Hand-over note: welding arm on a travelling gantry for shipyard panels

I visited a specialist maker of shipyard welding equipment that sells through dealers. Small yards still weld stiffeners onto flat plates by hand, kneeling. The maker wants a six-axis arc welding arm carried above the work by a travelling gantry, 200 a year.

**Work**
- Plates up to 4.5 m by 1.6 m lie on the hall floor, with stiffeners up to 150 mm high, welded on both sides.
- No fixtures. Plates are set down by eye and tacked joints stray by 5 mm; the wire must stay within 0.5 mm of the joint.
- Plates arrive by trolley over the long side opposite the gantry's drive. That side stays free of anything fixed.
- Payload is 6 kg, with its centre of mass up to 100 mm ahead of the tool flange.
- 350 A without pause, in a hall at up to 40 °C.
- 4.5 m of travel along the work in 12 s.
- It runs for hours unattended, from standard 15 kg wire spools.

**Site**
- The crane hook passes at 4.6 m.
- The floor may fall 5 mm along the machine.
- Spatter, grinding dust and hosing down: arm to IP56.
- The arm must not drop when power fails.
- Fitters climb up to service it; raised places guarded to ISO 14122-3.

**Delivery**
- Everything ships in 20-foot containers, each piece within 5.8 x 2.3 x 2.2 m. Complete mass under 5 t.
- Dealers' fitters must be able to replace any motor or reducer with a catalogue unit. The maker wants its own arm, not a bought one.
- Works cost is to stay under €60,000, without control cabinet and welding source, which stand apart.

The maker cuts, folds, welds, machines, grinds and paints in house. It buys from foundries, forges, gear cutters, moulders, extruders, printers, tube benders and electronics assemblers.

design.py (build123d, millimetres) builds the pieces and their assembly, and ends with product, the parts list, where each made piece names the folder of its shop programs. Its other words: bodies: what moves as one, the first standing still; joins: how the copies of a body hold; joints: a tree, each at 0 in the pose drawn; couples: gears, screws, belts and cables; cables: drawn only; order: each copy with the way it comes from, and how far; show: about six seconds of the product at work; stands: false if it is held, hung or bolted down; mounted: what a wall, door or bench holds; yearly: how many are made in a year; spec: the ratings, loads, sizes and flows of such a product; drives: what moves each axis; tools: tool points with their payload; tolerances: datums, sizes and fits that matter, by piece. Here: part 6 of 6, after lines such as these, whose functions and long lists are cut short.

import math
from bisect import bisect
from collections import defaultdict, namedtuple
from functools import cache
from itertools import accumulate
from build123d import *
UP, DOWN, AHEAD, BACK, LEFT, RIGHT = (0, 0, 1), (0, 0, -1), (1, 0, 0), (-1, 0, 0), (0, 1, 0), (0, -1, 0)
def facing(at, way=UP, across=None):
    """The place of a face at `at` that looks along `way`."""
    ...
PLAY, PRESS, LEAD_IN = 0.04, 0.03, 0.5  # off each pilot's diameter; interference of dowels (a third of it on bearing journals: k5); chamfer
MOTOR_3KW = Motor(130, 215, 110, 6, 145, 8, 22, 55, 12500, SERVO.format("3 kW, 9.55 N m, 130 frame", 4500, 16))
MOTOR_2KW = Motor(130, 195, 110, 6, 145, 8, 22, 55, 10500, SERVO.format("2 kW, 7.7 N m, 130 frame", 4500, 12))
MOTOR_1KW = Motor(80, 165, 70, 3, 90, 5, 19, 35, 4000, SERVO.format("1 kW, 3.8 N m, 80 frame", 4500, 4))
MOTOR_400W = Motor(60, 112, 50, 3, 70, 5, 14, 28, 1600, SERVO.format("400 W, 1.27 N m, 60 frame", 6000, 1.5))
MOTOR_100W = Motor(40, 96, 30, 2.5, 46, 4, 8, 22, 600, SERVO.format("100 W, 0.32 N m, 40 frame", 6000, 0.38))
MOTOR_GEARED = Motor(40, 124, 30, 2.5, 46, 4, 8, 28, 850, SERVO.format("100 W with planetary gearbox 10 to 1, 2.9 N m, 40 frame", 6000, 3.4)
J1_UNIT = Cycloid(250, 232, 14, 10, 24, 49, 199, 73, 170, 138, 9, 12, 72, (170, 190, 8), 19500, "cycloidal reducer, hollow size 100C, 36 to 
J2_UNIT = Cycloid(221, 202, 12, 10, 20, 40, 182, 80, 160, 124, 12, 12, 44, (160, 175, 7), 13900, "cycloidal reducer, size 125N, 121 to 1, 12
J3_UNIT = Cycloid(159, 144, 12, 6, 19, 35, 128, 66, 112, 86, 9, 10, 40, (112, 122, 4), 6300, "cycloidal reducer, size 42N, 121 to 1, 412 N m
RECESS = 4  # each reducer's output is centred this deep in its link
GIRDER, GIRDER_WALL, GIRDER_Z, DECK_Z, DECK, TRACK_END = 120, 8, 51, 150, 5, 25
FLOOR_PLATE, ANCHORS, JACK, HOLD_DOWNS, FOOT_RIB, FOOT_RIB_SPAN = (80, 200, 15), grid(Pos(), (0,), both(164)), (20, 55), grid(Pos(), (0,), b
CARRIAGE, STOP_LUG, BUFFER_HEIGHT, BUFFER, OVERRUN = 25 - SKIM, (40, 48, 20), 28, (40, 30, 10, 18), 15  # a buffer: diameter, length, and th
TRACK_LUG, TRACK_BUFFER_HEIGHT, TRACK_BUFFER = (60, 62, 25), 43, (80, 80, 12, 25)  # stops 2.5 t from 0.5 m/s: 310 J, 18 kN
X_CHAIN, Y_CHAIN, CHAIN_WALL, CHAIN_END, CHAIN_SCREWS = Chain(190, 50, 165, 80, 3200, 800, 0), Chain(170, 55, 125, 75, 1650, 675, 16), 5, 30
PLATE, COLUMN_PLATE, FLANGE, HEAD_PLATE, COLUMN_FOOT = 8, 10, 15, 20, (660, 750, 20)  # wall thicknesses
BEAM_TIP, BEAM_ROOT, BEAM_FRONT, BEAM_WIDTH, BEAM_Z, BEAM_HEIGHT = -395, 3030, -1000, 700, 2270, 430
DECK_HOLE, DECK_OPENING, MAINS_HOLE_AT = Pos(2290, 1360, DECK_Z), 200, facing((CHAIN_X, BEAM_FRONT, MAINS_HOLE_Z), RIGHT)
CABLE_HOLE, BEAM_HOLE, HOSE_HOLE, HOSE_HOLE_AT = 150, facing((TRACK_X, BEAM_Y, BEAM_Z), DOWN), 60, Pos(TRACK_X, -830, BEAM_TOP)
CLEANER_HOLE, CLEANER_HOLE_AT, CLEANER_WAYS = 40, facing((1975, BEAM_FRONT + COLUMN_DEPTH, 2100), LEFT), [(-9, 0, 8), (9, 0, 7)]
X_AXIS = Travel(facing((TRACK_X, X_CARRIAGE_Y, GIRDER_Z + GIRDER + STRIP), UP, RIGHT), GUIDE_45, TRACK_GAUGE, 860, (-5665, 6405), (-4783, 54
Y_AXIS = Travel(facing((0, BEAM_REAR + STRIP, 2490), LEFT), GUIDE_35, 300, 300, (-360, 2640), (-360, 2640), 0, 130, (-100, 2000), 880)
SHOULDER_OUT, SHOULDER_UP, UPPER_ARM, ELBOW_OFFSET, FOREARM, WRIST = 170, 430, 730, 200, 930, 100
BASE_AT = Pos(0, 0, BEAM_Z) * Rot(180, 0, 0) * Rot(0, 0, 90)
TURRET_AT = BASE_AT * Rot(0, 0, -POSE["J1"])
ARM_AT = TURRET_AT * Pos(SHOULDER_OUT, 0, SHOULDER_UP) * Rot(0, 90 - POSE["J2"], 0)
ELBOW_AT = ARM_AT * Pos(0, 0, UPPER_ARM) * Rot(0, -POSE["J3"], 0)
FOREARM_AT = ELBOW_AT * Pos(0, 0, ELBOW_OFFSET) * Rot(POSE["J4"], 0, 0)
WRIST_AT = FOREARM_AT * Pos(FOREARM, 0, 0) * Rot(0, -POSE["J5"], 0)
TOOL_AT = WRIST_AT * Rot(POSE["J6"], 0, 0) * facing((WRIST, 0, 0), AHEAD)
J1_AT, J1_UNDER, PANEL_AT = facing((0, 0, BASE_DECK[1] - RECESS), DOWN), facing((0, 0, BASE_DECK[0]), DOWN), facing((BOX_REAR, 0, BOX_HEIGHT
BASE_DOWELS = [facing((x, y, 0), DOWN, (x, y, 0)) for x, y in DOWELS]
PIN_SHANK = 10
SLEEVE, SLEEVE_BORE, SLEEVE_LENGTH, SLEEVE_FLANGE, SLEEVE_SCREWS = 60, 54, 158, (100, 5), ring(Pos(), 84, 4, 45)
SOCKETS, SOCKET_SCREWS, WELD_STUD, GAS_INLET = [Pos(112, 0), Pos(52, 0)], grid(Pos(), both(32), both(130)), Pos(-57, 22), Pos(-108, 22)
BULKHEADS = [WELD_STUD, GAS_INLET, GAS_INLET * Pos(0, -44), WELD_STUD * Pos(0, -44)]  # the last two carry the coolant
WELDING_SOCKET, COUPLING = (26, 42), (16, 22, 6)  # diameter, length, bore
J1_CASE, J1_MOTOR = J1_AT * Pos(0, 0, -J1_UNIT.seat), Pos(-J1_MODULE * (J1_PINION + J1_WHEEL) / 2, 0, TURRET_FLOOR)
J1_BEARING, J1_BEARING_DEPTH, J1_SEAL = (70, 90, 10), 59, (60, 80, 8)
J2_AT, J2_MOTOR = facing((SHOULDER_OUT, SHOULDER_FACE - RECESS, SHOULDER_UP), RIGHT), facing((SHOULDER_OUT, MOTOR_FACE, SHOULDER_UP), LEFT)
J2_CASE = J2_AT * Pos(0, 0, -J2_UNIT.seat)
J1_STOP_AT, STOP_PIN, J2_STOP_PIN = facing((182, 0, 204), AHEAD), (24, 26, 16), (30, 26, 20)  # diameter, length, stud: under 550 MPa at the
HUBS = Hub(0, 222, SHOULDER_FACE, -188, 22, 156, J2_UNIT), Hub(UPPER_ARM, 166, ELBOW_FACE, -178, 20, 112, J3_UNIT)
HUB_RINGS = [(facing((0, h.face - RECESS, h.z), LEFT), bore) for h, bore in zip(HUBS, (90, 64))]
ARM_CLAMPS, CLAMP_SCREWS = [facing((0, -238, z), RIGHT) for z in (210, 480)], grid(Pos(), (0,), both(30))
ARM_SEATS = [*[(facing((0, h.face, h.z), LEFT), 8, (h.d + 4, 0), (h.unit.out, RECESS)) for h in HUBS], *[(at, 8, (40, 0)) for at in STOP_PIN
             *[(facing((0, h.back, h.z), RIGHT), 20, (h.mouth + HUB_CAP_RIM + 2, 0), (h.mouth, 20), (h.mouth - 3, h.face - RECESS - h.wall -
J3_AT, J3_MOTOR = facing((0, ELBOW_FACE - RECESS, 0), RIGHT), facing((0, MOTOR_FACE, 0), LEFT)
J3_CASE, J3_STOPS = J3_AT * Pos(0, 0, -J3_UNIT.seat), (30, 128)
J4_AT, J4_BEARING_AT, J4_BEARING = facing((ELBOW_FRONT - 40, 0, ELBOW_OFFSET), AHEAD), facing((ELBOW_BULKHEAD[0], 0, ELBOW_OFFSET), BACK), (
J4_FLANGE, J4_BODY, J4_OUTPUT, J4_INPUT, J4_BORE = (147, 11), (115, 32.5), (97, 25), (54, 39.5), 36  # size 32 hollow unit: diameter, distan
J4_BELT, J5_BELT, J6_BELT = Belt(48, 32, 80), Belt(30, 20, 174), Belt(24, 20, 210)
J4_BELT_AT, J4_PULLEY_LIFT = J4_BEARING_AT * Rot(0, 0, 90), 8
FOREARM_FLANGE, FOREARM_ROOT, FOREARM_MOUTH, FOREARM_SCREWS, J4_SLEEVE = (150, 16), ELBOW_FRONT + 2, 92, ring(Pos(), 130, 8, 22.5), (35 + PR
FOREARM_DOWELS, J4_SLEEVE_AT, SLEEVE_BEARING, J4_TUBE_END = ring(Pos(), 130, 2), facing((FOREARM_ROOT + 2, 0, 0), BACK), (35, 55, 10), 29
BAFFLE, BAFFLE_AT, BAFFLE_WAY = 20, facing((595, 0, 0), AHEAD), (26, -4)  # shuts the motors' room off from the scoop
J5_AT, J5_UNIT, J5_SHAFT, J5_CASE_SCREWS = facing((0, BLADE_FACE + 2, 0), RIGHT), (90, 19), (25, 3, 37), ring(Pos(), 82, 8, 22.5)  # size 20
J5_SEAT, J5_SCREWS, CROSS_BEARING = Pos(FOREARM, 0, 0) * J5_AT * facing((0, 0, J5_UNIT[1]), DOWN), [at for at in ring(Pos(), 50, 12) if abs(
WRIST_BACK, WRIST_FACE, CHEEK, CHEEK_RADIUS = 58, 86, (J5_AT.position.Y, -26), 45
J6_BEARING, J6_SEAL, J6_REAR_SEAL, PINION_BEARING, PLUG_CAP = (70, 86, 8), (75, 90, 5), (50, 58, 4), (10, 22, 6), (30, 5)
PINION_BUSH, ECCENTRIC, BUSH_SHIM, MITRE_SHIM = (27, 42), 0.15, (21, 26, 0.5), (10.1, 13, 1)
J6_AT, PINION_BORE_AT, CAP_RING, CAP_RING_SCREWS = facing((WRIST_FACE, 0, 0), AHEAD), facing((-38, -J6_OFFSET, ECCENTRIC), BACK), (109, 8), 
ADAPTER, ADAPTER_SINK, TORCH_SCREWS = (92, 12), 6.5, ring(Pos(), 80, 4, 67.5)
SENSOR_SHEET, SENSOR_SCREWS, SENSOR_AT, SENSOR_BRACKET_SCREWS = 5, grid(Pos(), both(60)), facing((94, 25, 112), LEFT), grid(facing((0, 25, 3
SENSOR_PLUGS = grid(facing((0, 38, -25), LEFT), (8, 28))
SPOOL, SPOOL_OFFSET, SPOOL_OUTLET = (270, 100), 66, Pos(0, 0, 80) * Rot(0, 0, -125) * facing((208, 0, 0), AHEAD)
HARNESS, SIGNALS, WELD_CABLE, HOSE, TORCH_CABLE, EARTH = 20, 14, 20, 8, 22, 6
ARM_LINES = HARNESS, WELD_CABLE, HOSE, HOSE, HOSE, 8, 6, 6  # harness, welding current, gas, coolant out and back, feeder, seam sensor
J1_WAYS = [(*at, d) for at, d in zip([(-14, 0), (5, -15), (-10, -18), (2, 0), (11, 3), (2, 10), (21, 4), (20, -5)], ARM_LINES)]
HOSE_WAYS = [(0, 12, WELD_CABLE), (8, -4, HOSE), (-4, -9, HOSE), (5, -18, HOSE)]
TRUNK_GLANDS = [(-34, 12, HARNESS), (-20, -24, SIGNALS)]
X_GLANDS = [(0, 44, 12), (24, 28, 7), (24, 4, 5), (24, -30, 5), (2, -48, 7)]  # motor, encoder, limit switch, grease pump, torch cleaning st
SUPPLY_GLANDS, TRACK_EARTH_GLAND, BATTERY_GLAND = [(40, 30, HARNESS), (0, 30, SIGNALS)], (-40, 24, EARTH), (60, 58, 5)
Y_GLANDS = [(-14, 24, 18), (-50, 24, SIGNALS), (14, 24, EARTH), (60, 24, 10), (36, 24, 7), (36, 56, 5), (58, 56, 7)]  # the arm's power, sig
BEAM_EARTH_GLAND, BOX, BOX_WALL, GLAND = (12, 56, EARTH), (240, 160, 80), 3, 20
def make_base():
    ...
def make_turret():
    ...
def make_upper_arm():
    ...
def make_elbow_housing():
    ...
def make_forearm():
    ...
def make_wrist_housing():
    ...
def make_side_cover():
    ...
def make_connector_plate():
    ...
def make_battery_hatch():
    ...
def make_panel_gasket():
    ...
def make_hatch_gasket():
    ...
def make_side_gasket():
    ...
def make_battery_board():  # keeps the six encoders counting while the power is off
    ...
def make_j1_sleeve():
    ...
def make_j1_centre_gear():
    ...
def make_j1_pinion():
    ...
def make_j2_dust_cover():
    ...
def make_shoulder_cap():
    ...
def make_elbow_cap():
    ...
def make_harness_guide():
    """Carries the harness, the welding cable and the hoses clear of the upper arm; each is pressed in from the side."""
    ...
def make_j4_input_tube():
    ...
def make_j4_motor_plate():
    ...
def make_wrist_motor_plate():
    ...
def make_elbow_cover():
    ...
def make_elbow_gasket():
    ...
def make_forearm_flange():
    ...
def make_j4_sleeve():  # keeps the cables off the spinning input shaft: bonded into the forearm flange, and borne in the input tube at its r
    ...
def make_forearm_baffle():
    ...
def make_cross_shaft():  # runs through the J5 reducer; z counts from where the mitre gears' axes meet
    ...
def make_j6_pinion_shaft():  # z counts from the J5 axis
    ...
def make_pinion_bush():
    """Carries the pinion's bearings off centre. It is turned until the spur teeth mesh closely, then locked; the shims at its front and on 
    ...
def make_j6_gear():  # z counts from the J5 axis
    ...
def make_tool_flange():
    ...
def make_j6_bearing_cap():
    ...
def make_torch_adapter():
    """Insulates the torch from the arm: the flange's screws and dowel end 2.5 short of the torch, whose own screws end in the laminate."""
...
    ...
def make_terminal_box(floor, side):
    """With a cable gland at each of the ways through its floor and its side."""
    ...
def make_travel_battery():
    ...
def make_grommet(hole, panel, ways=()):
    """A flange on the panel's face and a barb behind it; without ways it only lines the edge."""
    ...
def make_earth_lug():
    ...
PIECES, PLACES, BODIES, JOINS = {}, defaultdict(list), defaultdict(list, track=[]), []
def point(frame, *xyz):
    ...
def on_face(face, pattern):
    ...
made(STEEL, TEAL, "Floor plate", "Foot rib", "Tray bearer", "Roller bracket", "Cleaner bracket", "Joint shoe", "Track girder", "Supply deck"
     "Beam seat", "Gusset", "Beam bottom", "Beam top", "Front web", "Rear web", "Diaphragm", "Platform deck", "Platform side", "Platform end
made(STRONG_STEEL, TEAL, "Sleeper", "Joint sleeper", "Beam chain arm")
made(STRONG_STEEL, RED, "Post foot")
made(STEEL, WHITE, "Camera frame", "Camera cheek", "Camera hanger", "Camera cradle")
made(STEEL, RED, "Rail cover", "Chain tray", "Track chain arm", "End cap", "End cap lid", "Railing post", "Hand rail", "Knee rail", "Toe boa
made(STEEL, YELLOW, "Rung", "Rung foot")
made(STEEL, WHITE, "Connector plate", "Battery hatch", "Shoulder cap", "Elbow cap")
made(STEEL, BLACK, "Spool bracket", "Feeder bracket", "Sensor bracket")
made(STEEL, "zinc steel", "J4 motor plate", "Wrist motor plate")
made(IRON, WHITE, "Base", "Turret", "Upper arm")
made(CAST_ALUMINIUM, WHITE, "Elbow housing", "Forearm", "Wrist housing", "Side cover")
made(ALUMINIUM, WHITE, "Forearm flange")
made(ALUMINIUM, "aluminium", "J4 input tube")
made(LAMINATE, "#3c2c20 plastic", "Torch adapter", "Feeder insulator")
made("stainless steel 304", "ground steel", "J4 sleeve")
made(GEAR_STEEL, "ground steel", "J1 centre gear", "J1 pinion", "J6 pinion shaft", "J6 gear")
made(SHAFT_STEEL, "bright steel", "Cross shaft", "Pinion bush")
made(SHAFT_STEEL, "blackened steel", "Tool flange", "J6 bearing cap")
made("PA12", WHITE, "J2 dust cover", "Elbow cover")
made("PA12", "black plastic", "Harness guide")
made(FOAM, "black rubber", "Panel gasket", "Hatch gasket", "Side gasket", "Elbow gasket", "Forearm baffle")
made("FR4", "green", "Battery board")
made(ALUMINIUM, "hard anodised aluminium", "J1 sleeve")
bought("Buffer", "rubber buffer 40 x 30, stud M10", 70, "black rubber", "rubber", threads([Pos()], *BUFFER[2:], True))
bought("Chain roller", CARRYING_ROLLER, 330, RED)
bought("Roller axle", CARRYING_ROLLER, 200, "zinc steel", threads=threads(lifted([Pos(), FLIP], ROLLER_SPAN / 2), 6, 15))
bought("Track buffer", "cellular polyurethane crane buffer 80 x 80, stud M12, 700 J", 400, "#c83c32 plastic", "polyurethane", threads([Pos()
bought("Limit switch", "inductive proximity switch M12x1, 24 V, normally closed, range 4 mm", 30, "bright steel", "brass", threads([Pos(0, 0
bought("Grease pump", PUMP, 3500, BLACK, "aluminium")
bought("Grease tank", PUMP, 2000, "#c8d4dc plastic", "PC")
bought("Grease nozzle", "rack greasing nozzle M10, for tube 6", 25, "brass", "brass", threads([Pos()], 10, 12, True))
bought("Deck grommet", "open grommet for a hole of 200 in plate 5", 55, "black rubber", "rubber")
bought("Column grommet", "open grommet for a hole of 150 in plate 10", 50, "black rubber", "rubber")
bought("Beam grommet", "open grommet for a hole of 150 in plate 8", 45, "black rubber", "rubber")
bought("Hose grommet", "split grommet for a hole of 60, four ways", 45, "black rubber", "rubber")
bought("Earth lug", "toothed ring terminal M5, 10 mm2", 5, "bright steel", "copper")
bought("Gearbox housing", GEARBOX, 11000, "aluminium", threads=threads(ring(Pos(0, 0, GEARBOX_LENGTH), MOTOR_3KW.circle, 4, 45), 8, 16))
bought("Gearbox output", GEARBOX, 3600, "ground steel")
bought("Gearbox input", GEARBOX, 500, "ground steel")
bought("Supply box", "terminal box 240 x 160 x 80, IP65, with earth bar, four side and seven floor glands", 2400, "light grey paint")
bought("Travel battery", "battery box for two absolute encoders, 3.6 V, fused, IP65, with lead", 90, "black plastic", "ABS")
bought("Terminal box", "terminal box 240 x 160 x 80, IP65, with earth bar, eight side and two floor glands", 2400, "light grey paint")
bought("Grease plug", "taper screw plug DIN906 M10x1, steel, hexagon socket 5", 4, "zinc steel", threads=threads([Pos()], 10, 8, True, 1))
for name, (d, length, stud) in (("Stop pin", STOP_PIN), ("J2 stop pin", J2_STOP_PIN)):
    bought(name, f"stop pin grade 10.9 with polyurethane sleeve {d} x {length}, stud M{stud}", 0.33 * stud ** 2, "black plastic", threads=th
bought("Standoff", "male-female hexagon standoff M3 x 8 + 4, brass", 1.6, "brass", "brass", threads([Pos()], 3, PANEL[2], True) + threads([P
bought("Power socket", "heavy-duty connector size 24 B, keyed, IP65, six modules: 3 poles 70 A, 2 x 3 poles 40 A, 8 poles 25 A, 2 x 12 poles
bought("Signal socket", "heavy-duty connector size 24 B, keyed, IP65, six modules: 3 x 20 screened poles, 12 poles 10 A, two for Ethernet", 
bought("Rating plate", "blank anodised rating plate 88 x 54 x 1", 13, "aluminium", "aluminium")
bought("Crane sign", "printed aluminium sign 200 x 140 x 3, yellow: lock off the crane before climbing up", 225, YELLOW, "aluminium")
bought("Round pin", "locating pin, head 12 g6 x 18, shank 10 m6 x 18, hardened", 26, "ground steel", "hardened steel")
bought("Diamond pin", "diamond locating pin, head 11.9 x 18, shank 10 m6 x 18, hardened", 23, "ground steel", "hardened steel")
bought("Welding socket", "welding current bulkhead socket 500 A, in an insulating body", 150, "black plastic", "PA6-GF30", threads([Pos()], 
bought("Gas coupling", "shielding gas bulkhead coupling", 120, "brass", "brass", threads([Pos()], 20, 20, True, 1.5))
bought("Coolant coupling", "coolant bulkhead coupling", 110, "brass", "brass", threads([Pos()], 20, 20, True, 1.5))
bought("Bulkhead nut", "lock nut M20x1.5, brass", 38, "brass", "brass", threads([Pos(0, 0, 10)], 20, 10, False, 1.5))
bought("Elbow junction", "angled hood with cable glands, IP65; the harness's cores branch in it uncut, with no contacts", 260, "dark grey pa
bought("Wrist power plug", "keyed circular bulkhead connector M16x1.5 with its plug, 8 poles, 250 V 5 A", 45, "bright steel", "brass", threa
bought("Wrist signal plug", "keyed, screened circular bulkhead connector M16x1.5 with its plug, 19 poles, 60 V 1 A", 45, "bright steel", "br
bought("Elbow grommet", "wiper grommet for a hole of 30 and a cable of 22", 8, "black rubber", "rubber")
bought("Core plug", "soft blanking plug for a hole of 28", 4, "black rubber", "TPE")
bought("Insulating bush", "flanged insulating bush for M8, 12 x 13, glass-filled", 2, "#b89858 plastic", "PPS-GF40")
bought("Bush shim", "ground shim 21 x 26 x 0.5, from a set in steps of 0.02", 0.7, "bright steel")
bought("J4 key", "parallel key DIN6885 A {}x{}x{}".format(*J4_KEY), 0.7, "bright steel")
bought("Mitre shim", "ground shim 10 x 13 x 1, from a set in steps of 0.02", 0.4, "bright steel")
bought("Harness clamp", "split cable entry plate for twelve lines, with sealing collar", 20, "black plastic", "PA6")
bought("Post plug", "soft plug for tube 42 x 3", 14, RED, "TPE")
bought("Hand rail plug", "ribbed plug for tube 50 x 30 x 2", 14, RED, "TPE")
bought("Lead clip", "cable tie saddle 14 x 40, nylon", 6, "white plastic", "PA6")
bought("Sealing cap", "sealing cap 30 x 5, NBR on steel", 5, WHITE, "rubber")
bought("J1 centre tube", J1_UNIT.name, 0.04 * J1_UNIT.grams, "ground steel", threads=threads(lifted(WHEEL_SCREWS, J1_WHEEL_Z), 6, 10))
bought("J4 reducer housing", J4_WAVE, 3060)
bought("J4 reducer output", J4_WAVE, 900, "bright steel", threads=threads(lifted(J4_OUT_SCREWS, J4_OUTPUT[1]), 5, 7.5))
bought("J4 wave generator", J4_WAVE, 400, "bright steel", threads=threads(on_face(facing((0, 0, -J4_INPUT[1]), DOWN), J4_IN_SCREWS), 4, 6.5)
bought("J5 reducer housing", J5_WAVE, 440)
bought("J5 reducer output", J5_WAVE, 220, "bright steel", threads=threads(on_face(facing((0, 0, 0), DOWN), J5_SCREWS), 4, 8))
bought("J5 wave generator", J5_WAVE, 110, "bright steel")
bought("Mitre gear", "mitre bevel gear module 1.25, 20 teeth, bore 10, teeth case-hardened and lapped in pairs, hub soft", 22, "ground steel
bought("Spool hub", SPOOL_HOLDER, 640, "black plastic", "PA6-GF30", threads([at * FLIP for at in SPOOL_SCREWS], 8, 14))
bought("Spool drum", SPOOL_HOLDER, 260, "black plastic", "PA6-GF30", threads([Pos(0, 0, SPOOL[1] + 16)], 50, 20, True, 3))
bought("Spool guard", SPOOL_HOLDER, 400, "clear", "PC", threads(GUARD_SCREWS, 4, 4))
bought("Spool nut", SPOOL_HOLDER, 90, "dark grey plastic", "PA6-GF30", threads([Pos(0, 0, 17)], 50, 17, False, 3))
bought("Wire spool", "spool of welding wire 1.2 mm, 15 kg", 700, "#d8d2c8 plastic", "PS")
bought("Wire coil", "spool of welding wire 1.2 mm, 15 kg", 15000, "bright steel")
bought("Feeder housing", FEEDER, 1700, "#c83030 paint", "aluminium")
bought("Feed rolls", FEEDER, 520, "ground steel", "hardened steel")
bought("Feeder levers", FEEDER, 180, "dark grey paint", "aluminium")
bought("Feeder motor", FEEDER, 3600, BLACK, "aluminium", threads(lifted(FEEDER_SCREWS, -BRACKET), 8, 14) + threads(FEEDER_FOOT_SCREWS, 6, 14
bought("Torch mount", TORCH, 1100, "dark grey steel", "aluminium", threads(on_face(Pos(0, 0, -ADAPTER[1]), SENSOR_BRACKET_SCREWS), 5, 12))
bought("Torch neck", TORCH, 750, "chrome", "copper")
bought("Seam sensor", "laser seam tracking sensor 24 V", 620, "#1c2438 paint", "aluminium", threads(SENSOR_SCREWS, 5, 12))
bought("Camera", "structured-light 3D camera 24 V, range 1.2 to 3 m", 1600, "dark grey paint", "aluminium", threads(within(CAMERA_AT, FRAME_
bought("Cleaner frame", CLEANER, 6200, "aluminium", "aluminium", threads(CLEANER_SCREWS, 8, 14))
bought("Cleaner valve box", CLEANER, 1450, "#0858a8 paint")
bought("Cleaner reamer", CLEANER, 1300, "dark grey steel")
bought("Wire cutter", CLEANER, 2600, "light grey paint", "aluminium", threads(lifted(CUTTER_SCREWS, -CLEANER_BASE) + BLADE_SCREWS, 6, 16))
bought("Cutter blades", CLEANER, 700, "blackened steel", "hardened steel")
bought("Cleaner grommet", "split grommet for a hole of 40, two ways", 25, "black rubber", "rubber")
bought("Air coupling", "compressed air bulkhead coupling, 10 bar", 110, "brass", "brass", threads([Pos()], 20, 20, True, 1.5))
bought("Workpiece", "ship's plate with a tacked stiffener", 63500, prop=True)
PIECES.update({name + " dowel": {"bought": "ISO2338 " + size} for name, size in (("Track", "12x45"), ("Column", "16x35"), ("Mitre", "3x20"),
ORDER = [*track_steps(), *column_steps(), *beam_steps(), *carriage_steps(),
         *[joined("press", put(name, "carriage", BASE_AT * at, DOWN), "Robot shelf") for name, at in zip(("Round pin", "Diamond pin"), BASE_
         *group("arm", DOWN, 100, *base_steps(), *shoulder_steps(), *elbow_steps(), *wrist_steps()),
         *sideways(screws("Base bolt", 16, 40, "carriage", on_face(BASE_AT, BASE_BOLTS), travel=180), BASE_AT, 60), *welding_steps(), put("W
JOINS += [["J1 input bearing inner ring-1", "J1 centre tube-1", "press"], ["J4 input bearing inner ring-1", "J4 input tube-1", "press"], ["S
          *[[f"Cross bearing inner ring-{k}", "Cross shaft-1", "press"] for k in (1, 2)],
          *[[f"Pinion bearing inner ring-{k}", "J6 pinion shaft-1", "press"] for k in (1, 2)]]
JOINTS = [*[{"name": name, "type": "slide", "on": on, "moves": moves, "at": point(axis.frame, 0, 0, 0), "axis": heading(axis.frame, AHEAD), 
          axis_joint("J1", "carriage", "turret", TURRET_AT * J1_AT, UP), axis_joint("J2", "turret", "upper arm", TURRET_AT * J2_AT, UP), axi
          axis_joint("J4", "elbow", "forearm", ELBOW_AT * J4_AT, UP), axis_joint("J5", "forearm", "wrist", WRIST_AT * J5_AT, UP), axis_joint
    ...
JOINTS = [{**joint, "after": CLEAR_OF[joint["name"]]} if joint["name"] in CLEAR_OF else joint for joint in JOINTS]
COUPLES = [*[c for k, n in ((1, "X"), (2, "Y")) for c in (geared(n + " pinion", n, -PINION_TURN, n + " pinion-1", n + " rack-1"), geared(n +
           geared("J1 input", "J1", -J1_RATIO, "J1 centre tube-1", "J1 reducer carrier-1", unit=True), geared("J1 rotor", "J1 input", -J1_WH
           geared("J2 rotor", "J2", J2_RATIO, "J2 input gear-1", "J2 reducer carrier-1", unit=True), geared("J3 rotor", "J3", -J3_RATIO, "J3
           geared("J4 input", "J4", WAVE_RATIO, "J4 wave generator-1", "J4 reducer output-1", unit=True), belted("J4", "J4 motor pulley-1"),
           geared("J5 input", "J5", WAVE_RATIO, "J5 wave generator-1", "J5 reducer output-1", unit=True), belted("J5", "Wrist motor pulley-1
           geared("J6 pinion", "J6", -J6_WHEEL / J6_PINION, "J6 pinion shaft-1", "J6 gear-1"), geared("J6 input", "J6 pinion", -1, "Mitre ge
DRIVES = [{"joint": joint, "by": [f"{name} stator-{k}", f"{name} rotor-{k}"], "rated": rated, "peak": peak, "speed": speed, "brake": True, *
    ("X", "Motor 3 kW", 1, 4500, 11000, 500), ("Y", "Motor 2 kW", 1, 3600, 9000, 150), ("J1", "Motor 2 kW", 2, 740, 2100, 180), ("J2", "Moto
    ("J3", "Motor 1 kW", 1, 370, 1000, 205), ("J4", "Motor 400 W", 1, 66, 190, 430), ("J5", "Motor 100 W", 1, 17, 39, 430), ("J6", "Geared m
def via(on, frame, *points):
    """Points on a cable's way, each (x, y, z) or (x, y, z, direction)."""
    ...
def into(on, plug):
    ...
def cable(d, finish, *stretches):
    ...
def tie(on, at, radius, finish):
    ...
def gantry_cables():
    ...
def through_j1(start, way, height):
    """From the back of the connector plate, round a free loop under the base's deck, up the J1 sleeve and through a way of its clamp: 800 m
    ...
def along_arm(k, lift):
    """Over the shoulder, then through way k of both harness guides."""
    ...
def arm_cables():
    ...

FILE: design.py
def welding_cables():
    hanging = [(115, -255, 250), (75, -200, 420), (-35, -140, 548), (-160, -70, 490), (-205, -16, 340)]
    torch_way = [(715, 14, -20), (800, 3, -28), (885, 0, -12)]
    slack = [(880, 70, -80), (950, 170, -95), (1005, 210, -45), (980, 175, 40), (920, 115, 85)]  # 630 mm from the ring to the sensor, which J5 and J6 carry 380 away at most
    loop = [(45, -350, 700), (5, -405, 850), (60, -365, 905)]  # the sensor leads hang free from the harness guide to the forearm, for J3 and J4 together
    lines = [cable(ARM_LINES[k], finish, through_j1(start, J1_WAYS[k], height), along_arm(k, lift), via("upper arm", ARM_AT, (62 + shift, -325, 740)), via("elbow", ELBOW_AT * Pos(0, shift, 0), *hanging, (-208, -9, 256, DOWN)))
             for k, finish, start, height, lift, shift in ((1, BLUE, WELD_STUD, 34, -6, 0), (2, BLUE, GAS_INLET, 42, 15, -13), (3, BLUE, BULKHEADS[2], 54, 15, -5), (4, BLUE, BULKHEADS[3], 56, 14, 5), (5, SHEATH, SOCKETS[1] * Pos(4, 20), 34, 13, 13))]
    for k, plug in enumerate(on_face(TOOL_AT * SENSOR_AT, SENSOR_PLUGS)):  # tied to the forearm; the ties are left out
        beside = Pos(8 * k, -8 * k)
        lines.append(cable(6, SHEATH, through_j1(SOCKETS[1] * Pos(10 * k - 5, 4), J1_WAYS[6 + k], 44), along_arm(6 + k, 12 - 4 * k), via("upper arm", ARM_AT * beside, *loop), via("elbow", ELBOW_AT * beside, (130, -285, 150), (190, -125, 95)),
                           via("forearm", FOREARM_AT, (300, -20 - 30 * k, -84), (430, 24 - 24 * k, -64), (620, 26 - 8 * k, -62), (770, 14 - 8 * k, -56)), via("forearm", FOREARM_AT * Pos(0, -8 * k, 0), *slack), into("flange", plug)))
    sleeve = cable(36, BLUE, via("elbow", ELBOW_AT, (*hanging[0], (0, 0.3, 1)), *hanging[1:], (-208, -9, 256, DOWN)))
    ferrule = via("turret", PLACES["Spool guard"][0] * SPOOL_OUTLET, (0, 0, 0, UP), (0, 0, 50, UP))
    return [*lines, sleeve, *[tie(on, Plane(tuple(at), z_dir=tuple(way)).location, 19.5, "white plastic") for on, at, way in sleeve["through"][1:4]],
            cable(42, "dark grey rubber", along_arm(4, 4)[:4], via("upper arm", ARM_AT * ARM_CLAMPS[0], (0, -8, 40, LEFT))),  # sleeve over the shoulder
            cable(20, SHEATH, ferrule), tie("forearm", FOREARM_AT * facing((770, 8, -36), AHEAD), 30, SHEATH),
            cable(18, BLUE, ferrule, via("turret", TURRET_AT, (-510, 265, 850), (-975, 170, 1065)),  # wire conduit
                  via("elbow", ELBOW_AT, (-935, 145, 430), (-935, 120, 605), (-830, 55, 630), (-700, -15, 420), (-505, -10, 240), (-330, 0, ELBOW_OFFSET, AHEAD))),
            cable(TORCH_CABLE, SHEATH, via("elbow", ELBOW_AT, (-122, 0, ELBOW_OFFSET, AHEAD)), via("forearm", FOREARM_AT, (FOREARM_ROOT + 30, 0, 0, AHEAD), (310, 8, 20, AHEAD), (450, 16, -24, AHEAD), (BAFFLE_AT.position.X, *BAFFLE_WAY, AHEAD), (620, *BAFFLE_WAY, AHEAD), *torch_way),
                  via("wrist", WRIST_AT, (WRIST_BACK, 0, 0, AHEAD)), via("flange", TOOL_AT, (0, 0, ADAPTER[1] - 5, UP))),
            cable(34, SHEATH, via("forearm", FOREARM_AT, (620, *BAFFLE_WAY, AHEAD), *torch_way), via("wrist", WRIST_AT, (WRIST_BACK, 0, 0, AHEAD)), via("flange", TOOL_AT, (0, 0, ADAPTER[1] - 5, UP)))]  # its spatter sleeve


SHEATH, BLUE, GREEN = "black rubber", "#1478c8 plastic", "#78a828 plastic"
CABLES = [*gantry_cables(), *arm_cables(), *welding_cables()]
SHOW = [{"move": {"X": -350, "spool": 120}, "seconds": 1.5, "steady": True},
        {"move": {"J2": -8, "J3": -14, "J4": 25, "J5": 20}, "seconds": 0.6},
        {"move": {"Y": 1080, "J1": -80, "J4": -25, "J6": -90}, "seconds": 1.6},
        {"move": {"Y": 1040, "J2": 0, "J3": -6, "J4": 0, "J5": 6}, "seconds": 0.5}, {"move": {"Y": 985, "J3": 0, "J5": 0}, "seconds": 0.3},
        {"move": {"X": 80, "spool": 260}, "seconds": 1.5, "steady": True}]
FITS = {"Base": [(J1_UNDER, 10, SLEEVE), (J1_AT, RECESS / 2, J1_UNIT.out)],  # the H7 bores: a face, a depth under it, the diameter
        "Turret": [(J1_CASE, 10, J1_UNIT.pilot), (J1_CASE, J1_BEARING_DEPTH + 5, J1_BEARING[1]), (J1_MOTOR, 3, MOTOR_2KW.pilot), (J2_CASE, 10, J2_UNIT.pilot), (J2_MOTOR, 3, MOTOR_3KW.pilot)],
        "Upper arm": [(seat[0], RECESS / 2, h.unit.out) for seat, h in zip(ARM_SEATS, HUBS)],
        "Elbow housing": [(J3_CASE, 10, J3_UNIT.pilot), (J3_MOTOR, 2, MOTOR_1KW.pilot), (J4_AT, 8, J4_BODY[0]), (J4_BEARING_AT, 5, J4_BEARING[1])],
        "J4 input tube": [(Pos(0, 0, J4_TUBE_END), 5, SLEEVE_BEARING[1])], "Forearm": [(J5_SEAT, -8, J5_UNIT[0])],
        "Wrist housing": [(J6_AT, 4, J6_BEARING[1]), (PINION_BORE_AT, 70, PINION_BUSH[0]), (J5_AT, 2, PLUG_CAP[0])],
        "Pinion bush": [(Pos(0, 0, z), 3, PINION_BEARING[1]) for z in (PINION_BEARING[2], PINION_BUSH[1])]}
TOLERANCES = {name: {"general": "ISO 2768-mK", "features": [{"at": point(at, 0, 0, -depth), "d": d, "size": "H7"} for at, depth, d in bores]} for name, bores in FITS.items()}
TOLERANCES["Base"]["features"] += [{"at": point(at, 0, 0, -6), "d": 12, "size": "H7", "position": 0.05} for at in BASE_DOWELS]
TOLERANCES["Robot shelf"] = {"general": "ISO 2768-mK", "features": [{"at": point(Pos(0, 0, -BEAM_Z) * BASE_AT * at, 0, 0, 6), "d": PIN_SHANK - PRESS, "size": "H7", "position": 0.12} for at in BASE_DOWELS]}
TOLERANCES["Upper arm"]["datums"] = [point(HUB_RINGS[0][0], 75, 0, 0), point(HUB_RINGS[0][0], J2_UNIT.out / 2, 0, RECESS / 2)]  # J3's seat is held to J2's: the link's length, and the axes parallel
TOLERANCES["Upper arm"]["features"][1]["position"] = 0.1
TOLERANCES["Upper arm"]["features"] += [{"at": point(HUB_RINGS[1][0], 53, 0, 0), "place": 0.05}]
TOLERANCES["together"] = [["Joint shoe", "Joint sleeper"], ["Column foot", "Column carriage"], ["Beam seat", "Column head"]]


def copies(name, piece):
    return [at * piece for at in PLACES[name]]


if __name__ == "__main__":
    assembly = Compound(children=[
        *copies("Sleeper", make_sleeper()),  # Sleeper
        *copies("Joint sleeper", make_joint_sleeper()),  # Joint sleeper
        *copies("Joint shoe", make_joint_shoe()),  # Joint shoe
        *copies("Joint bolt", make_cap_screw(16, 50)),  # Joint bolt
        *copies("Track dowel", make_dowel(12, 45)),  # Track dowel
        *copies("Track girder", make_track_girder()),  # Track girder
        *copies("Supply deck", make_supply_deck()),  # Supply deck
        *copies("Inlet plate", make_inlet_plate()),  # Inlet plate
        *copies("Travel battery", make_travel_battery()),  # Travel battery
        *copies("Track strip", make_track_strip()),  # Track strip
        *copies("Track end", make_track_end()),  # Track end
        *copies("Limit dog", make_limit_dog()),  # Limit dog
        *copies("Track deck", make_track_deck()),  # Track deck
        *copies("Track lug", make_track_lug()),  # Track lug
        *copies("Chain tray", make_chain_tray()),  # Chain tray
        *copies("Tray bearer", make_tray_bearer()),  # Tray bearer
        *copies("Roller bracket", make_roller_bracket()),  # Roller bracket
        *copies("Roller axle", make_roller_axle()),  # Roller axle
        *copies("Chain roller", make_chain_roller()),  # Chain roller
        *copies("Roller screw", make_cap_screw(6, 16)),  # Roller screw
        *copies("Welding socket", make_bulkhead(*WELDING_SOCKET)),  # Welding socket
        *copies("Gas coupling", make_bulkhead(*COUPLING)),  # Gas coupling
        *copies("Air coupling", make_bulkhead(*COUPLING)),  # Air coupling
        *copies("Coolant coupling", make_bulkhead(*COUPLING)),  # Coolant coupling
        *copies("Bulkhead nut", make_nut(20, 30, 10)),  # Bulkhead nut
        *copies("Deck grommet", make_grommet(DECK_OPENING, DECK)),  # Deck grommet
        *copies("Foot rib", make_foot_rib()),  # Foot rib
        *copies("Floor plate", make_floor_plate()),  # Floor plate
        *copies("Jack screw", make_hexagon_bolt(*JACK, 30, 12.5)),  # Jack screw
        *copies("Hold-down screw", make_cap_screw(12, 50)),  # Hold-down screw
        *copies("Foot nut", make_nut(20, 30, 10)),  # Foot nut
        *copies("X rail", make_rail(X_AXIS)),  # X rail
        *copies("X rail block", make_rail_block(X_AXIS.guide)),  # X rail block
        *copies("X rail screw", make_cap_screw(12, 35)),  # X rail screw
        *copies("X rack", make_rack(X_AXIS)),  # X rack
        *copies("Rack screw", make_cap_screw(8, 35)),  # Rack screw
        *copies("Track buffer", make_buffer(*TRACK_BUFFER)),  # Track buffer
        *copies("Track chain", make_chain_run(X_CHAIN, False)),  # Track chain
        *copies("Supply box", make_terminal_box(TRUNK_GLANDS + X_GLANDS, [*SUPPLY_GLANDS, TRACK_EARTH_GLAND, BATTERY_GLAND])),  # Supply box
        *copies("Box screw", make_cap_screw(5, 8)),  # Box screw
        *copies("Earth lug", make_earth_lug()),  # Earth lug
        *copies("Earth screw", make_cap_screw(5, 8)),  # Earth screw
        *copies("Column carriage", make_column_carriage()),  # Column carriage
        *copies("X block screw", make_cap_screw(10, 40)),  # X block screw
        *copies("Gearbox housing", make_gearbox_housing()),  # Gearbox housing
        *copies("Gearbox output", make_gearbox_output()),  # Gearbox output
        *copies("Gearbox input", make_gearbox_input()),  # Gearbox input
        *copies("X pinion", make_travel_pinion()),  # X pinion
        *copies("Key set screw", make_set_screw(6, 6)),  # Key set screw
        *copies("Gearbox screw", make_cap_screw(10, 35)),  # Gearbox screw
        *copies("Motor 3 kW stator", make_motor_stator(MOTOR_3KW)),  # Motor 3 kW stator
        *copies("Motor 3 kW brake", make_motor_brake(MOTOR_3KW)),  # Motor 3 kW brake
        *copies("Motor 3 kW encoder", make_motor_encoder(MOTOR_3KW)),  # Motor 3 kW encoder
        *copies("Motor 3 kW rotor", make_motor_rotor(MOTOR_3KW)),  # Motor 3 kW rotor
        *copies("Travel motor screw", make_cap_screw(8, 25)),  # Travel motor screw
        *copies("Limit switch", make_limit_switch()),  # Limit switch
        *copies("Switch nut", make_nut(12, 18, 6)),  # Switch nut
        *copies("Grease nozzle", make_grease_nozzle()),  # Grease nozzle
        *copies("Grease pump", make_grease_pump()),  # Grease pump
        *copies("Grease tank", make_grease_tank()),  # Grease tank
        *copies("Pump screw", make_cap_screw(8, 20)),  # Pump screw
        *copies("Track chain arm", make_track_chain_arm()),  # Track chain arm
        *copies("Chain arm screw, thread lock", make_cap_screw(8, 20)),  # Chain arm screw, thread lock
        *copies("Track chain loop", make_chain_run(X_CHAIN, True)),  # Track chain loop
        *copies("Chain screw", make_cap_screw(5, 10)),  # Chain screw
        *copies("Rail cover", make_rail_cover()),  # Rail cover
        *copies("Cover screw", make_cap_screw(6, 10)),  # Cover screw
        *copies("Column foot", make_column_foot()),  # Column foot
        *copies("Column front", make_column_front()),  # Column front
        *copies("Column haunch", make_column_haunch()),  # Column haunch
        *copies("Column back", make_column_back()),  # Column back
        *copies("Column rear", make_column_rear()),  # Column rear
        *copies("Column head", make_column_head()),  # Column head
        *copies("Column bolt", make_cap_screw(16, 45)),  # Column bolt
        *copies("Flange washer", make_washer(16)),  # Flange washer
        *copies("Column dowel", make_dowel(16, 35)),  # Column dowel
        *copies("Hand hole cover", make_hand_hole_cover()),  # Hand hole cover
        *copies("Column grommet", make_grommet(CABLE_HOLE, COLUMN_PLATE)),  # Column grommet
        *copies("Crane sign", make_crane_sign()),  # Crane sign
        *copies("Cleaner grommet", make_grommet(CLEANER_HOLE, COLUMN_PLATE, CLEANER_WAYS)),  # Cleaner grommet
        *copies("Cleaner bracket", make_cleaner_bracket()),  # Cleaner bracket
        *copies("Cleaner screw", make_cap_screw(8, 20)),  # Cleaner screw
        *copies("Cleaner frame", make_cleaner_frame()),  # Cleaner frame
        *copies("Cleaner valve box", make_cleaner_valve_box()),  # Cleaner valve box
        *copies("Cleaner reamer", make_cleaner_reamer()),  # Cleaner reamer
        *copies("Wire cutter", make_wire_cutter()),  # Wire cutter
        *copies("Cutter blades", make_cutter_blades()),  # Cutter blades
        *copies("Cutter screw", make_cap_screw(6, 30)),  # Cutter screw
        *copies("Blade screw", make_cap_screw(6, 20)),  # Blade screw
        *copies("Beam bottom", make_beam_bottom()),  # Beam bottom
        *copies("Beam seat", make_beam_seat()),  # Beam seat
        *copies("Front web", make_front_web()),  # Front web
        *copies("Diaphragm", make_diaphragm()),  # Diaphragm
        *copies("Rear web", make_rear_web()),  # Rear web
        *copies("Platform deck", make_platform_deck()),  # Platform deck
        *copies("Platform side", make_platform_side()),  # Platform side
        *copies("Platform end", make_platform_end()),  # Platform end
        *copies("Beam top", make_beam_top()),  # Beam top
        *copies("Gusset", make_gusset()),  # Gusset
        *copies("Beam strip", make_beam_strip()),  # Beam strip
        *copies("Stop lug", make_stop_lug()),  # Stop lug
        *copies("Beam grommet", make_grommet(CABLE_HOLE, PLATE)),  # Beam grommet
        *copies("Hose grommet", make_grommet(HOSE_HOLE, PLATE, HOSE_WAYS)),  # Hose grommet
        *copies("Beam bolt", make_hexagon_bolt(16, 50, 24, 10)),  # Beam bolt
        *copies("End cap", make_end_cap()),  # End cap
        *copies("End cap lid", make_end_cap_lid()),  # End cap lid
        *copies("Rung foot", make_rung_foot()),  # Rung foot
        *copies("Rung", make_rung()),  # Rung
        *copies("Post foot", make_post_foot()),  # Post foot
        *copies("Rung screw", make_cap_screw(6, 16)),  # Rung screw
        *copies("Railing post", make_railing_post()),  # Railing post
        *copies("Hand rail", make_hand_rail()),  # Hand rail
        *copies("Knee rail", make_knee_rail()),  # Knee rail
        *copies("Toe board", make_toe_board()),  # Toe board
        *copies("Post plug", make_post_plug()),  # Post plug
        *copies("Hand rail plug", make_hand_rail_plug()),  # Hand rail plug
        *copies("Post screw", make_cap_screw(8, 16)),  # Post screw
        *copies("Terminal box", make_terminal_box(TRUNK_GLANDS, [*Y_GLANDS, BEAM_EARTH_GLAND])),  # Terminal box
        *copies("Y rail", make_rail(Y_AXIS)),  # Y rail
        *copies("Y rail block", make_rail_block(Y_AXIS.guide)),  # Y rail block
        *copies("Y rail screw", make_cap_screw(8, 30)),  # Y rail screw
        *copies("Y rack", make_rack(Y_AXIS)),  # Y rack
        *copies("Buffer", make_buffer(*BUFFER)),  # Buffer
        *copies("Beam chain", make_chain_run(Y_CHAIN, False)),  # Beam chain
        *copies("Cross carriage", make_cross_carriage()),  # Cross carriage
        *copies("Robot shelf", make_robot_shelf()),  # Robot shelf
        *copies("Shelf rib", make_shelf_rib()),  # Shelf rib
        *copies("Y block screw", make_cap_screw(8, 35)),  # Y block screw
        *copies("Y pinion", make_travel_pinion()),  # Y pinion
        *copies("Motor 2 kW stator", make_motor_stator(MOTOR_2KW)),  # Motor 2 kW stator
        *copies("Motor 2 kW brake", make_motor_brake(MOTOR_2KW)),  # Motor 2 kW brake
        *copies("Motor 2 kW encoder", make_motor_encoder(MOTOR_2KW)),  # Motor 2 kW encoder
        *copies("Motor 2 kW rotor", make_motor_rotor(MOTOR_2KW)),  # Motor 2 kW rotor
        *copies("Beam chain arm", make_beam_chain_arm()),  # Beam chain arm
        *copies("Beam chain loop", make_chain_run(Y_CHAIN, True)),  # Beam chain loop
        *copies("Boom foot", make_boom_foot()),  # Boom foot
        *copies("Boom post", make_boom_post()),  # Boom post
        *copies("Camera boom", make_camera_boom()),  # Camera boom
        *copies("Boom end", make_boom_end()),  # Boom end
        *copies("Boom gusset", make_boom_gusset()),  # Boom gusset
        *copies("Boom nose", make_boom_nose()),  # Boom nose
        *copies("Boom screw", make_cap_screw(10, 30)),  # Boom screw
        *copies("Camera frame", make_camera_frame()),  # Camera frame
        *copies("Camera cheek", make_camera_cheek()),  # Camera cheek
        *copies("Camera hanger", make_camera_hanger()),  # Camera hanger
        *copies("Camera cradle", make_camera_cradle()),  # Camera cradle
        *copies("Camera screw", make_cap_screw(6, 12)),  # Camera screw
        *copies("Camera", make_camera()),  # Camera
        *copies("Camera body screw", make_cap_screw(6, 16)),  # Camera body screw
        *copies("Round pin", make_locating_pin(False)),  # Round pin
        *copies("Diamond pin", make_locating_pin(True)),  # Diamond pin
        *copies("J1 centre tube", make_centre_tube()),  # J1 centre tube
        *copies("J1 reducer case", make_cycloid_case(J1_UNIT)),  # J1 reducer case
        *copies("J1 reducer carrier", make_cycloid_carrier(J1_UNIT)),  # J1 reducer carrier
        *copies("J1 output seal", make_lip_seal(J1_UNIT.seal)),  # J1 output seal
        *copies("J1 O-ring", make_o_ring(J1_UNIT.pilot)),  # J1 O-ring
        *copies("J1 centre gear", make_j1_centre_gear()),  # J1 centre gear
        *copies("Centre gear screw", make_cap_screw(6, 20)),  # Centre gear screw
        *copies("J1 input bearing outer ring", make_bearing_ring(J1_BEARING, True)),  # J1 input bearing outer ring
        *copies("J1 input bearing inner ring", make_bearing_ring(J1_BEARING, False)),  # J1 input bearing inner ring
        *copies("Base", make_base()),  # Base
        *copies("Rating plate", make_rating_plate()),  # Rating plate
        *copies("Rating plate screw", make_cap_screw(3, 6)),  # Rating plate screw
        *copies("Face O-ring 90", make_face_ring(90)),  # Face O-ring 90
        *copies("Turret", make_turret()),  # Turret
        *copies("J1 seal", make_lip_seal(J1_SEAL)),  # J1 seal
        *copies("J1 case screw", make_cap_screw(10, 40)),  # J1 case screw
        *copies("J1 output screw", make_cap_screw(12, 40)),  # J1 output screw
        *copies("Face O-ring 64", make_face_ring(64)),  # Face O-ring 64
        *copies("J1 sleeve", make_j1_sleeve()),  # J1 sleeve
        *copies("Sleeve screw", make_cap_screw(5, 16)),  # Sleeve screw
        *copies("Motor O-ring", make_o_ring(MOTOR_3KW.pilot)),  # Motor O-ring
        *copies("J1 pinion", make_j1_pinion()),  # J1 pinion
        *copies("J1 motor screw", make_cap_screw(8, 25)),  # J1 motor screw
        *copies("Harness clamp", make_harness_clamp()),  # Harness clamp
        *copies("Clamp screw", make_cap_screw(5, 12)),  # Clamp screw
        *copies("Grease plug", make_grease_plug()),  # Grease plug
        *copies("Connector plate", make_connector_plate()),  # Connector plate
        *copies("Power socket", make_base_socket()),  # Power socket
        *copies("Signal socket", make_base_socket()),  # Signal socket
        *copies("Socket screw", make_cap_screw(4, 8)),  # Socket screw
        *copies("Standoff", make_standoff()),  # Standoff
        *copies("Battery board", make_battery_board()),  # Battery board
        *copies("Board screw", make_cap_screw(3, 6)),  # Board screw
        *copies("Panel gasket", make_panel_gasket()),  # Panel gasket
        *copies("Battery hatch", make_battery_hatch()),  # Battery hatch
        *copies("Hatch gasket", make_hatch_gasket()),  # Hatch gasket
        *copies("Hatch screw", make_cap_screw(5, 20)),  # Hatch screw
        *copies("Gasket washer", make_washer(5)),  # Gasket washer
        *copies("Panel screw, thread lock", make_cap_screw(5, 12)),  # Panel screw, thread lock
        *copies("J2 reducer case", make_cycloid_case(J2_UNIT)),  # J2 reducer case
        *copies("J2 reducer carrier", make_cycloid_carrier(J2_UNIT)),  # J2 reducer carrier
        *copies("J2 output seal", make_lip_seal(J2_UNIT.seal)),  # J2 output seal
        *copies("J2 O-ring", make_o_ring(J2_UNIT.pilot)),  # J2 O-ring
        *copies("J2 case screw", make_cap_screw(10, 35)),  # J2 case screw
        *copies("J2 dust cover", make_j2_dust_cover()),  # J2 dust cover
        *copies("Dust cover screw", make_cap_screw(4, 16)),  # Dust cover screw
        *copies("J2 input gear", make_input_gear(MOTOR_3KW, 95)),  # J2 input gear
        *copies("J2 motor screw", make_cap_screw(8, 25)),  # J2 motor screw
        *copies("Upper arm", make_upper_arm()),  # Upper arm
        *copies("J2 output screw", make_cap_screw(12, 40)),  # J2 output screw
        *copies("Shoulder cap", make_shoulder_cap()),  # Shoulder cap
        *copies("Hub cap screw", make_cap_screw(4, 10)),  # Hub cap screw
        *copies("Stop pin", make_stop_pin(*STOP_PIN)),  # Stop pin
        *copies("J2 stop pin", make_stop_pin(*J2_STOP_PIN)),  # J2 stop pin
        *copies("Core plug", make_core_plug()),  # Core plug
        *copies("Harness guide", make_harness_guide()),  # Harness guide
        *copies("Guide screw", make_cap_screw(5, 16)),  # Guide screw
        *copies("J3 reducer case", make_cycloid_case(J3_UNIT)),  # J3 reducer case
        *copies("J3 reducer carrier", make_cycloid_carrier(J3_UNIT)),  # J3 reducer carrier
        *copies("J3 output seal", make_lip_seal(J3_UNIT.seal)),  # J3 output seal
        *copies("J3 O-ring", make_o_ring(J3_UNIT.pilot)),  # J3 O-ring
        *copies("Elbow housing", make_elbow_housing()),  # Elbow housing
        *copies("J3 case screw", make_cap_screw(6, 30)),  # J3 case screw
        *copies("Elbow junction", make_elbow_junction()),  # Elbow junction
        *copies("Junction screw", make_cap_screw(4, 12)),  # Junction screw
        *copies("J3 output screw", make_cap_screw(10, 35)),  # J3 output screw
        *copies("Elbow cap", make_elbow_cap()),  # Elbow cap
        *copies("Wrist power plug", make_wrist_lead_plug()),  # Wrist power plug
        *copies("Wrist signal plug", make_wrist_lead_plug()),  # Wrist signal plug
        *copies("Face O-ring 74", make_face_ring(74)),  # Face O-ring 74
        *copies("Face O-ring 116", make_face_ring(116)),  # Face O-ring 116
        *copies("Face O-ring 160", make_face_ring(160)),  # Face O-ring 160
        *copies("Motor 1 kW stator", make_motor_stator(MOTOR_1KW)),  # Motor 1 kW stator
        *copies("Motor 1 kW brake", make_motor_brake(MOTOR_1KW)),  # Motor 1 kW brake
        *copies("Motor 1 kW encoder", make_motor_encoder(MOTOR_1KW)),  # Motor 1 kW encoder
        *copies("Motor 1 kW rotor", make_motor_rotor(MOTOR_1KW)),  # Motor 1 kW rotor
        *copies("J3 input gear", make_input_gear(MOTOR_1KW, 109)),  # J3 input gear
        *copies("J3 motor screw", make_cap_screw(5, 16)),  # J3 motor screw
        *copies("J4 reducer housing", make_j4_reducer_housing()),  # J4 reducer housing
        *copies("J4 reducer output", make_j4_reducer_output()),  # J4 reducer output
        *copies("J4 wave generator", make_j4_wave_generator()),  # J4 wave generator
        *copies("J4 input tube", make_j4_input_tube()),  # J4 input tube
        *copies("Input tube screw", make_cap_screw(4, 10)),  # Input tube screw
        *copies("J4 case screw", make_cap_screw(5, 20)),  # J4 case screw
        *copies("J4 input bearing outer ring", make_bearing_ring(J4_BEARING, True)),  # J4 input bearing outer ring
        *copies("J4 input bearing inner ring", make_bearing_ring(J4_BEARING, False)),  # J4 input bearing inner ring
        *copies("Motor 400 W stator", make_motor_stator(MOTOR_400W)),  # Motor 400 W stator
        *copies("Motor 400 W brake", make_motor_brake(MOTOR_400W)),  # Motor 400 W brake
        *copies("Motor 400 W encoder", make_motor_encoder(MOTOR_400W)),  # Motor 400 W encoder
        *copies("Motor 400 W rotor", make_motor_rotor(MOTOR_400W)),  # Motor 400 W rotor
        *copies("J4 motor plate", make_j4_motor_plate()),  # J4 motor plate
        *copies("Motor plate screw M5, thread lock", make_cap_screw(5, 12)),  # Motor plate screw M5, thread lock
        *copies("J4 motor pulley", make_pulley(J4_BELT.driver, MOTOR_400W.shaft)),  # J4 motor pulley
        *copies("Pulley set screw 8", make_set_screw(4, 8)),  # Pulley set screw 8
        *copies("Tension washer", make_washer(4)),  # Tension washer
        *copies("Tension screw", make_cap_screw(4, 10)),  # Tension screw
        *copies("J4 pulley", make_pulley(J4_BELT.driven, J4_BEARING[0], 1, neck=J4_PULLEY_LIFT)),  # J4 pulley
        *copies("J4 key", make_j4_key()),  # J4 key
        *copies("Pulley set screw 4", make_set_screw(4, 4)),  # Pulley set screw 4
        *copies("J4 belt", make_belt(J4_BELT)),  # J4 belt
        *copies("Forearm flange", make_forearm_flange()),  # Forearm flange
        *copies("J4 output screw", make_cap_screw(5, 20)),  # J4 output screw
        *copies("J4 sleeve", make_j4_sleeve()),  # J4 sleeve
        *copies("Sleeve bearing outer ring", make_bearing_ring(SLEEVE_BEARING, True)),  # Sleeve bearing outer ring
        *copies("Sleeve bearing inner ring", make_bearing_ring(SLEEVE_BEARING, False)),  # Sleeve bearing inner ring
        *copies("Elbow cover", make_elbow_cover()),  # Elbow cover
        *copies("Elbow gasket", make_elbow_gasket()),  # Elbow gasket
        *copies("Elbow grommet", make_grommet(30, 7, [(0, 0, TORCH_CABLE)])),  # Elbow grommet
        *copies("Elbow cover screw", make_cap_screw(4, 16)),  # Elbow cover screw
        *copies("Wrist housing", make_wrist_housing()),  # Wrist housing
        *copies("J6 pinion shaft", make_j6_pinion_shaft()),  # J6 pinion shaft
        *copies("Pinion bearing outer ring", make_bearing_ring(PINION_BEARING, True)),  # Pinion bearing outer ring
        *copies("Pinion bearing inner ring", make_bearing_ring(PINION_BEARING, False)),  # Pinion bearing inner ring
        *copies("Pinion bush", make_pinion_bush()),  # Pinion bush
        *copies("Bush shim", make_shim(*BUSH_SHIM)),  # Bush shim
        *copies("Mitre shim", make_shim(*MITRE_SHIM)),  # Mitre shim
        *copies("Mitre gear", make_mitre_gear()),  # Mitre gear
        *copies("Mitre dowel", make_dowel(3, 20)),  # Mitre dowel
        *copies("Bush set screw", make_set_screw(4, 6)),  # Bush set screw
        *copies("Sealing cap", make_sealing_cap()),  # Sealing cap
        *copies("Wrist grease plug", make_set_screw(6, 6)),  # Wrist grease plug
        *copies("J6 rear seal", make_lip_seal(J6_REAR_SEAL)),  # J6 rear seal
        *copies("J6 gear", make_j6_gear()),  # J6 gear

        *copies("J6 bearing outer ring", make_bearing_ring(J6_BEARING, True)),  # J6 bearing outer ring
        *copies("J6 bearing inner ring", make_bearing_ring(J6_BEARING, False)),  # J6 bearing inner ring
        *copies("Tool flange", make_tool_flange()),  # Tool flange
        *copies("Flange screw", make_cap_screw(3, 20)),  # Flange screw
        *copies("J6 bearing cap", make_j6_bearing_cap()),  # J6 bearing cap
        *copies("J6 seal", make_lip_seal(J6_SEAL)),  # J6 seal
        *copies("Bearing cap screw", make_cap_screw(3, 10)),  # Bearing cap screw
        *copies("J5 reducer housing", make_j5_reducer_housing()),  # J5 reducer housing
        *copies("J5 reducer output", make_j5_reducer_output()),  # J5 reducer output
        *copies("J5 wave generator", make_j5_wave_generator()),  # J5 wave generator
        *copies("J5 pulley", make_pulley(J5_BELT.driven, J5_SHAFT[0], 1)),  # J5 pulley
        *copies("Pulley set screw 6", make_set_screw(4, 6)),  # Pulley set screw 6
        *copies("Cross shaft", make_cross_shaft()),  # Cross shaft
        *copies("Cross bearing outer ring", make_bearing_ring(CROSS_BEARING, True)),  # Cross bearing outer ring
        *copies("Cross bearing inner ring", make_bearing_ring(CROSS_BEARING, False)),  # Cross bearing inner ring
        *copies("J6 pulley", make_pulley(J6_BELT.driven, CROSS_BEARING[0], 1, pinned=True)),  # J6 pulley
        *copies("Pulley dowel", make_dowel(3, 30)),  # Pulley dowel
        *copies("Forearm dowel", make_dowel(6, 16)),  # Forearm dowel
        *copies("Forearm", make_forearm()),  # Forearm
        *copies("Forearm baffle", make_forearm_baffle()),  # Forearm baffle
        *copies("Forearm screw", make_cap_screw(6, 20)),  # Forearm screw
        *copies("J5 case screw", make_cap_screw(3, 20)),  # J5 case screw
        *copies("Short J5 case screw", make_cap_screw(3, 18)),  # Short J5 case screw
        *copies("J5 output screw", make_cap_screw(4, 40)),  # J5 output screw
        *copies("Motor 100 W stator", make_motor_stator(MOTOR_100W)),  # Motor 100 W stator
        *copies("Motor 100 W brake", make_motor_brake(MOTOR_100W)),  # Motor 100 W brake
        *copies("Motor 100 W encoder", make_motor_encoder(MOTOR_100W)),  # Motor 100 W encoder
        *copies("Motor 100 W rotor", make_motor_rotor(MOTOR_100W)),  # Motor 100 W rotor
        *copies("Wrist motor plate", make_wrist_motor_plate()),  # Wrist motor plate
        *copies("Motor plate screw M4, thread lock", make_cap_screw(4, 12)),  # Motor plate screw M4, thread lock
        *copies("Wrist motor pulley", make_pulley(J5_BELT.driver, MOTOR_100W.shaft)),  # Wrist motor pulley
        *copies("J5 belt", make_belt(J5_BELT)),  # J5 belt
        *copies("Geared motor 100 W stator", make_motor_stator(MOTOR_GEARED)),  # Geared motor 100 W stator
        *copies("Geared motor 100 W brake", make_motor_brake(MOTOR_GEARED)),  # Geared motor 100 W brake
        *copies("Geared motor 100 W encoder", make_motor_encoder(MOTOR_GEARED)),  # Geared motor 100 W encoder
        *copies("Geared motor 100 W rotor", make_motor_rotor(MOTOR_GEARED)),  # Geared motor 100 W rotor
        *copies("J6 belt", make_belt(J6_BELT)),  # J6 belt
        *copies("Side gasket", make_side_gasket()),  # Side gasket
        *copies("Side cover", make_side_cover()),  # Side cover
        *copies("Side cover screw", make_cap_screw(3, 16)),  # Side cover screw
        *copies("Base bolt", make_cap_screw(16, 40)),  # Base bolt
        *copies("Spool bracket", make_spool_bracket()),  # Spool bracket
        *copies("Spool hub", make_spool_hub()),  # Spool hub
        *copies("Spool drum", make_spool_drum()),  # Spool drum
        *copies("Spool guard", make_spool_guard()),  # Spool guard
        *copies("Guard screw", make_cap_screw(4, 10)),  # Guard screw
        *copies("Bracket screw", make_cap_screw(8, 20)),  # Bracket screw
        *copies("Wire spool", make_wire_spool()),  # Wire spool
        *copies("Wire coil", make_wire_coil()),  # Wire coil
        *copies("Spool nut", make_spool_nut()),  # Spool nut
        *copies("Feeder bracket", make_feeder_bracket()),  # Feeder bracket
        *copies("Feeder insulator", make_feeder_insulator()),  # Feeder insulator
        *copies("Insulating bush", make_insulating_bush()),  # Insulating bush
        *copies("Feeder washer", make_washer(8)),  # Feeder washer
        *copies("Feeder bracket screw", make_cap_screw(8, 35)),  # Feeder bracket screw
        *copies("Feeder motor", make_feeder_motor()),  # Feeder motor
        *copies("Feeder housing", make_feeder_housing()),  # Feeder housing
        *copies("Feed rolls", make_feed_rolls()),  # Feed rolls
        *copies("Feeder levers", make_feeder_levers()),  # Feeder levers
        *copies("Feeder screw", make_cap_screw(6, 16)),  # Feeder screw
        *copies("Lead clip", make_lead_clip()),  # Lead clip
        *copies("Clip screw", make_cap_screw(5, 10)),  # Clip screw
        *copies("Torch adapter", make_torch_adapter()),  # Torch adapter
        *copies("Tool dowel", make_dowel(4, 16)),  # Tool dowel
        *copies("Adapter screw", make_cap_screw(4, 12)),  # Adapter screw
        *copies("Torch mount", make_torch_mount()),  # Torch mount
        *copies("Torch neck", make_torch_neck()),  # Torch neck
        *copies("Torch screw", make_cap_screw(5, 16)),  # Torch screw
        *copies("Seam sensor", make_seam_sensor()),  # Seam sensor
        *copies("Sensor bracket", make_sensor_bracket()),  # Sensor bracket
        *copies("Sensor screw", make_cap_screw(5, 12)),  # Sensor screw
        *copies("Workpiece", make_workpiece()),  # Workpiece
    ])

product = {
    "name": "Gantry-mounted six-axis arc welding robot arm",
    "yearly": 200,
    "pieces": PIECES, "bodies": dict(BODIES), "joins": JOINS, "joints": JOINTS, "couples": COUPLES, "drives": DRIVES, "order": ORDER, "show": SHOW,
    # Supply rails, from the control cabinet and the welding source, which stand apart and are left out; they enter at the supply box and the five inlets beside it:
    #   220 V three-phase, one breaker and servo drive an axis: X and J2 (3 kW, 18 A, peak 45 A, 2.5 mm2), Y and J1 (2 kW, 12 A, peak 33 A, 1.5 mm2), J3 (1 kW, 6 A, peak 18 A, 1 mm2),
    #     J4 (400 W, 2.8 A, peak 8.4 A, 0.5 mm2), J5 and J6 (100 W, 1.1 A, peak 3.3 A, 0.3 mm2); each power lead carries an earth core, and each drive trips on overload
    #   24 V 20 A, a fuse for each branch: eight brakes (0.3 to 0.9 A, one relay output each, two cores of the power lead), feeder motor and gas valve (4 A), seam sensor (0.5 A),
    #     camera (2 A), grease pump (1.3 A), torch cleaning station (0.4 A: three valve outputs, two inputs; air at 6 bar), two limit switches (an input each)
    #   earth: 10 mm2 from the boxes' earth bars to a screw of its own on the track, the beam and the arm's base
    #   5 V 0.2 A from each drive: its encoder, on a screened lead; 3.6 V keeps the count: from the battery board for J1 to J6, from the travel battery at the supply box for X and Y
    #   welding current, 350 A without pause on 120 mm2 rated 105 C (360 A bundled at 40 C): insulated sockets, feeder and torch (both insulated from the arm), wire, and back through the work's own lead; gas and coolant take the same way
    # X leads and the cleaning station's lead and air hose run through the track chain; Y leads, camera lead, arm power, arm signals, welding cable, gas and coolant through both chains; in the arm, J1 and J2 have
    # their own leads from the base's sockets, and J3 to J6 branch from the harness at the elbow junction. Sensor and camera talk Ethernet to the cabinet. The arm's lines are torsion grade.
    # Power socket: J2 on the 70 A poles, J1 and J3 on the 40 A, J4 on the 25 A, J5, J6 and the twelve brake cores on the 10 A. Signal socket: 36 encoder cores, feeder and sensor.
    # Wrist power plug: phases and earth of J5 and J6 (8). Wrist signal plug: their encoders and brakes (16).
    # The cabinet's and the pendant's stop buttons and the torch's breakaway switch open two safety channels, which drop the drives' contactor, the brakes and the arc.
    # So do the gates of the site's fence, which keeps people from the travel and the arm's reach, and is left out.
    "cables": CABLES,
    "tools": [{"on": "Tool flange-1", "at": point(TOOL_AT, 0, 0, 0), "payload_kg": 6}],
    "stands": False, "mounted": [*[f"Floor plate-{k + 1}" for k in range(len(PLACES["Floor plate"]))], "Workpiece-1"],  # the plates are anchored to the hall's floor; the work only lies on it
    "tolerances": TOLERANCES,
    # IP56, for the arm: O-rings and lip seals close the gear rooms and hubs, plugs the upper arm, gaskets the covers, and the elbow's grommet and the forearm's baffle both ends of the torch cable's way
    "spec": {"grams": 4305000, "ip": 56},
}
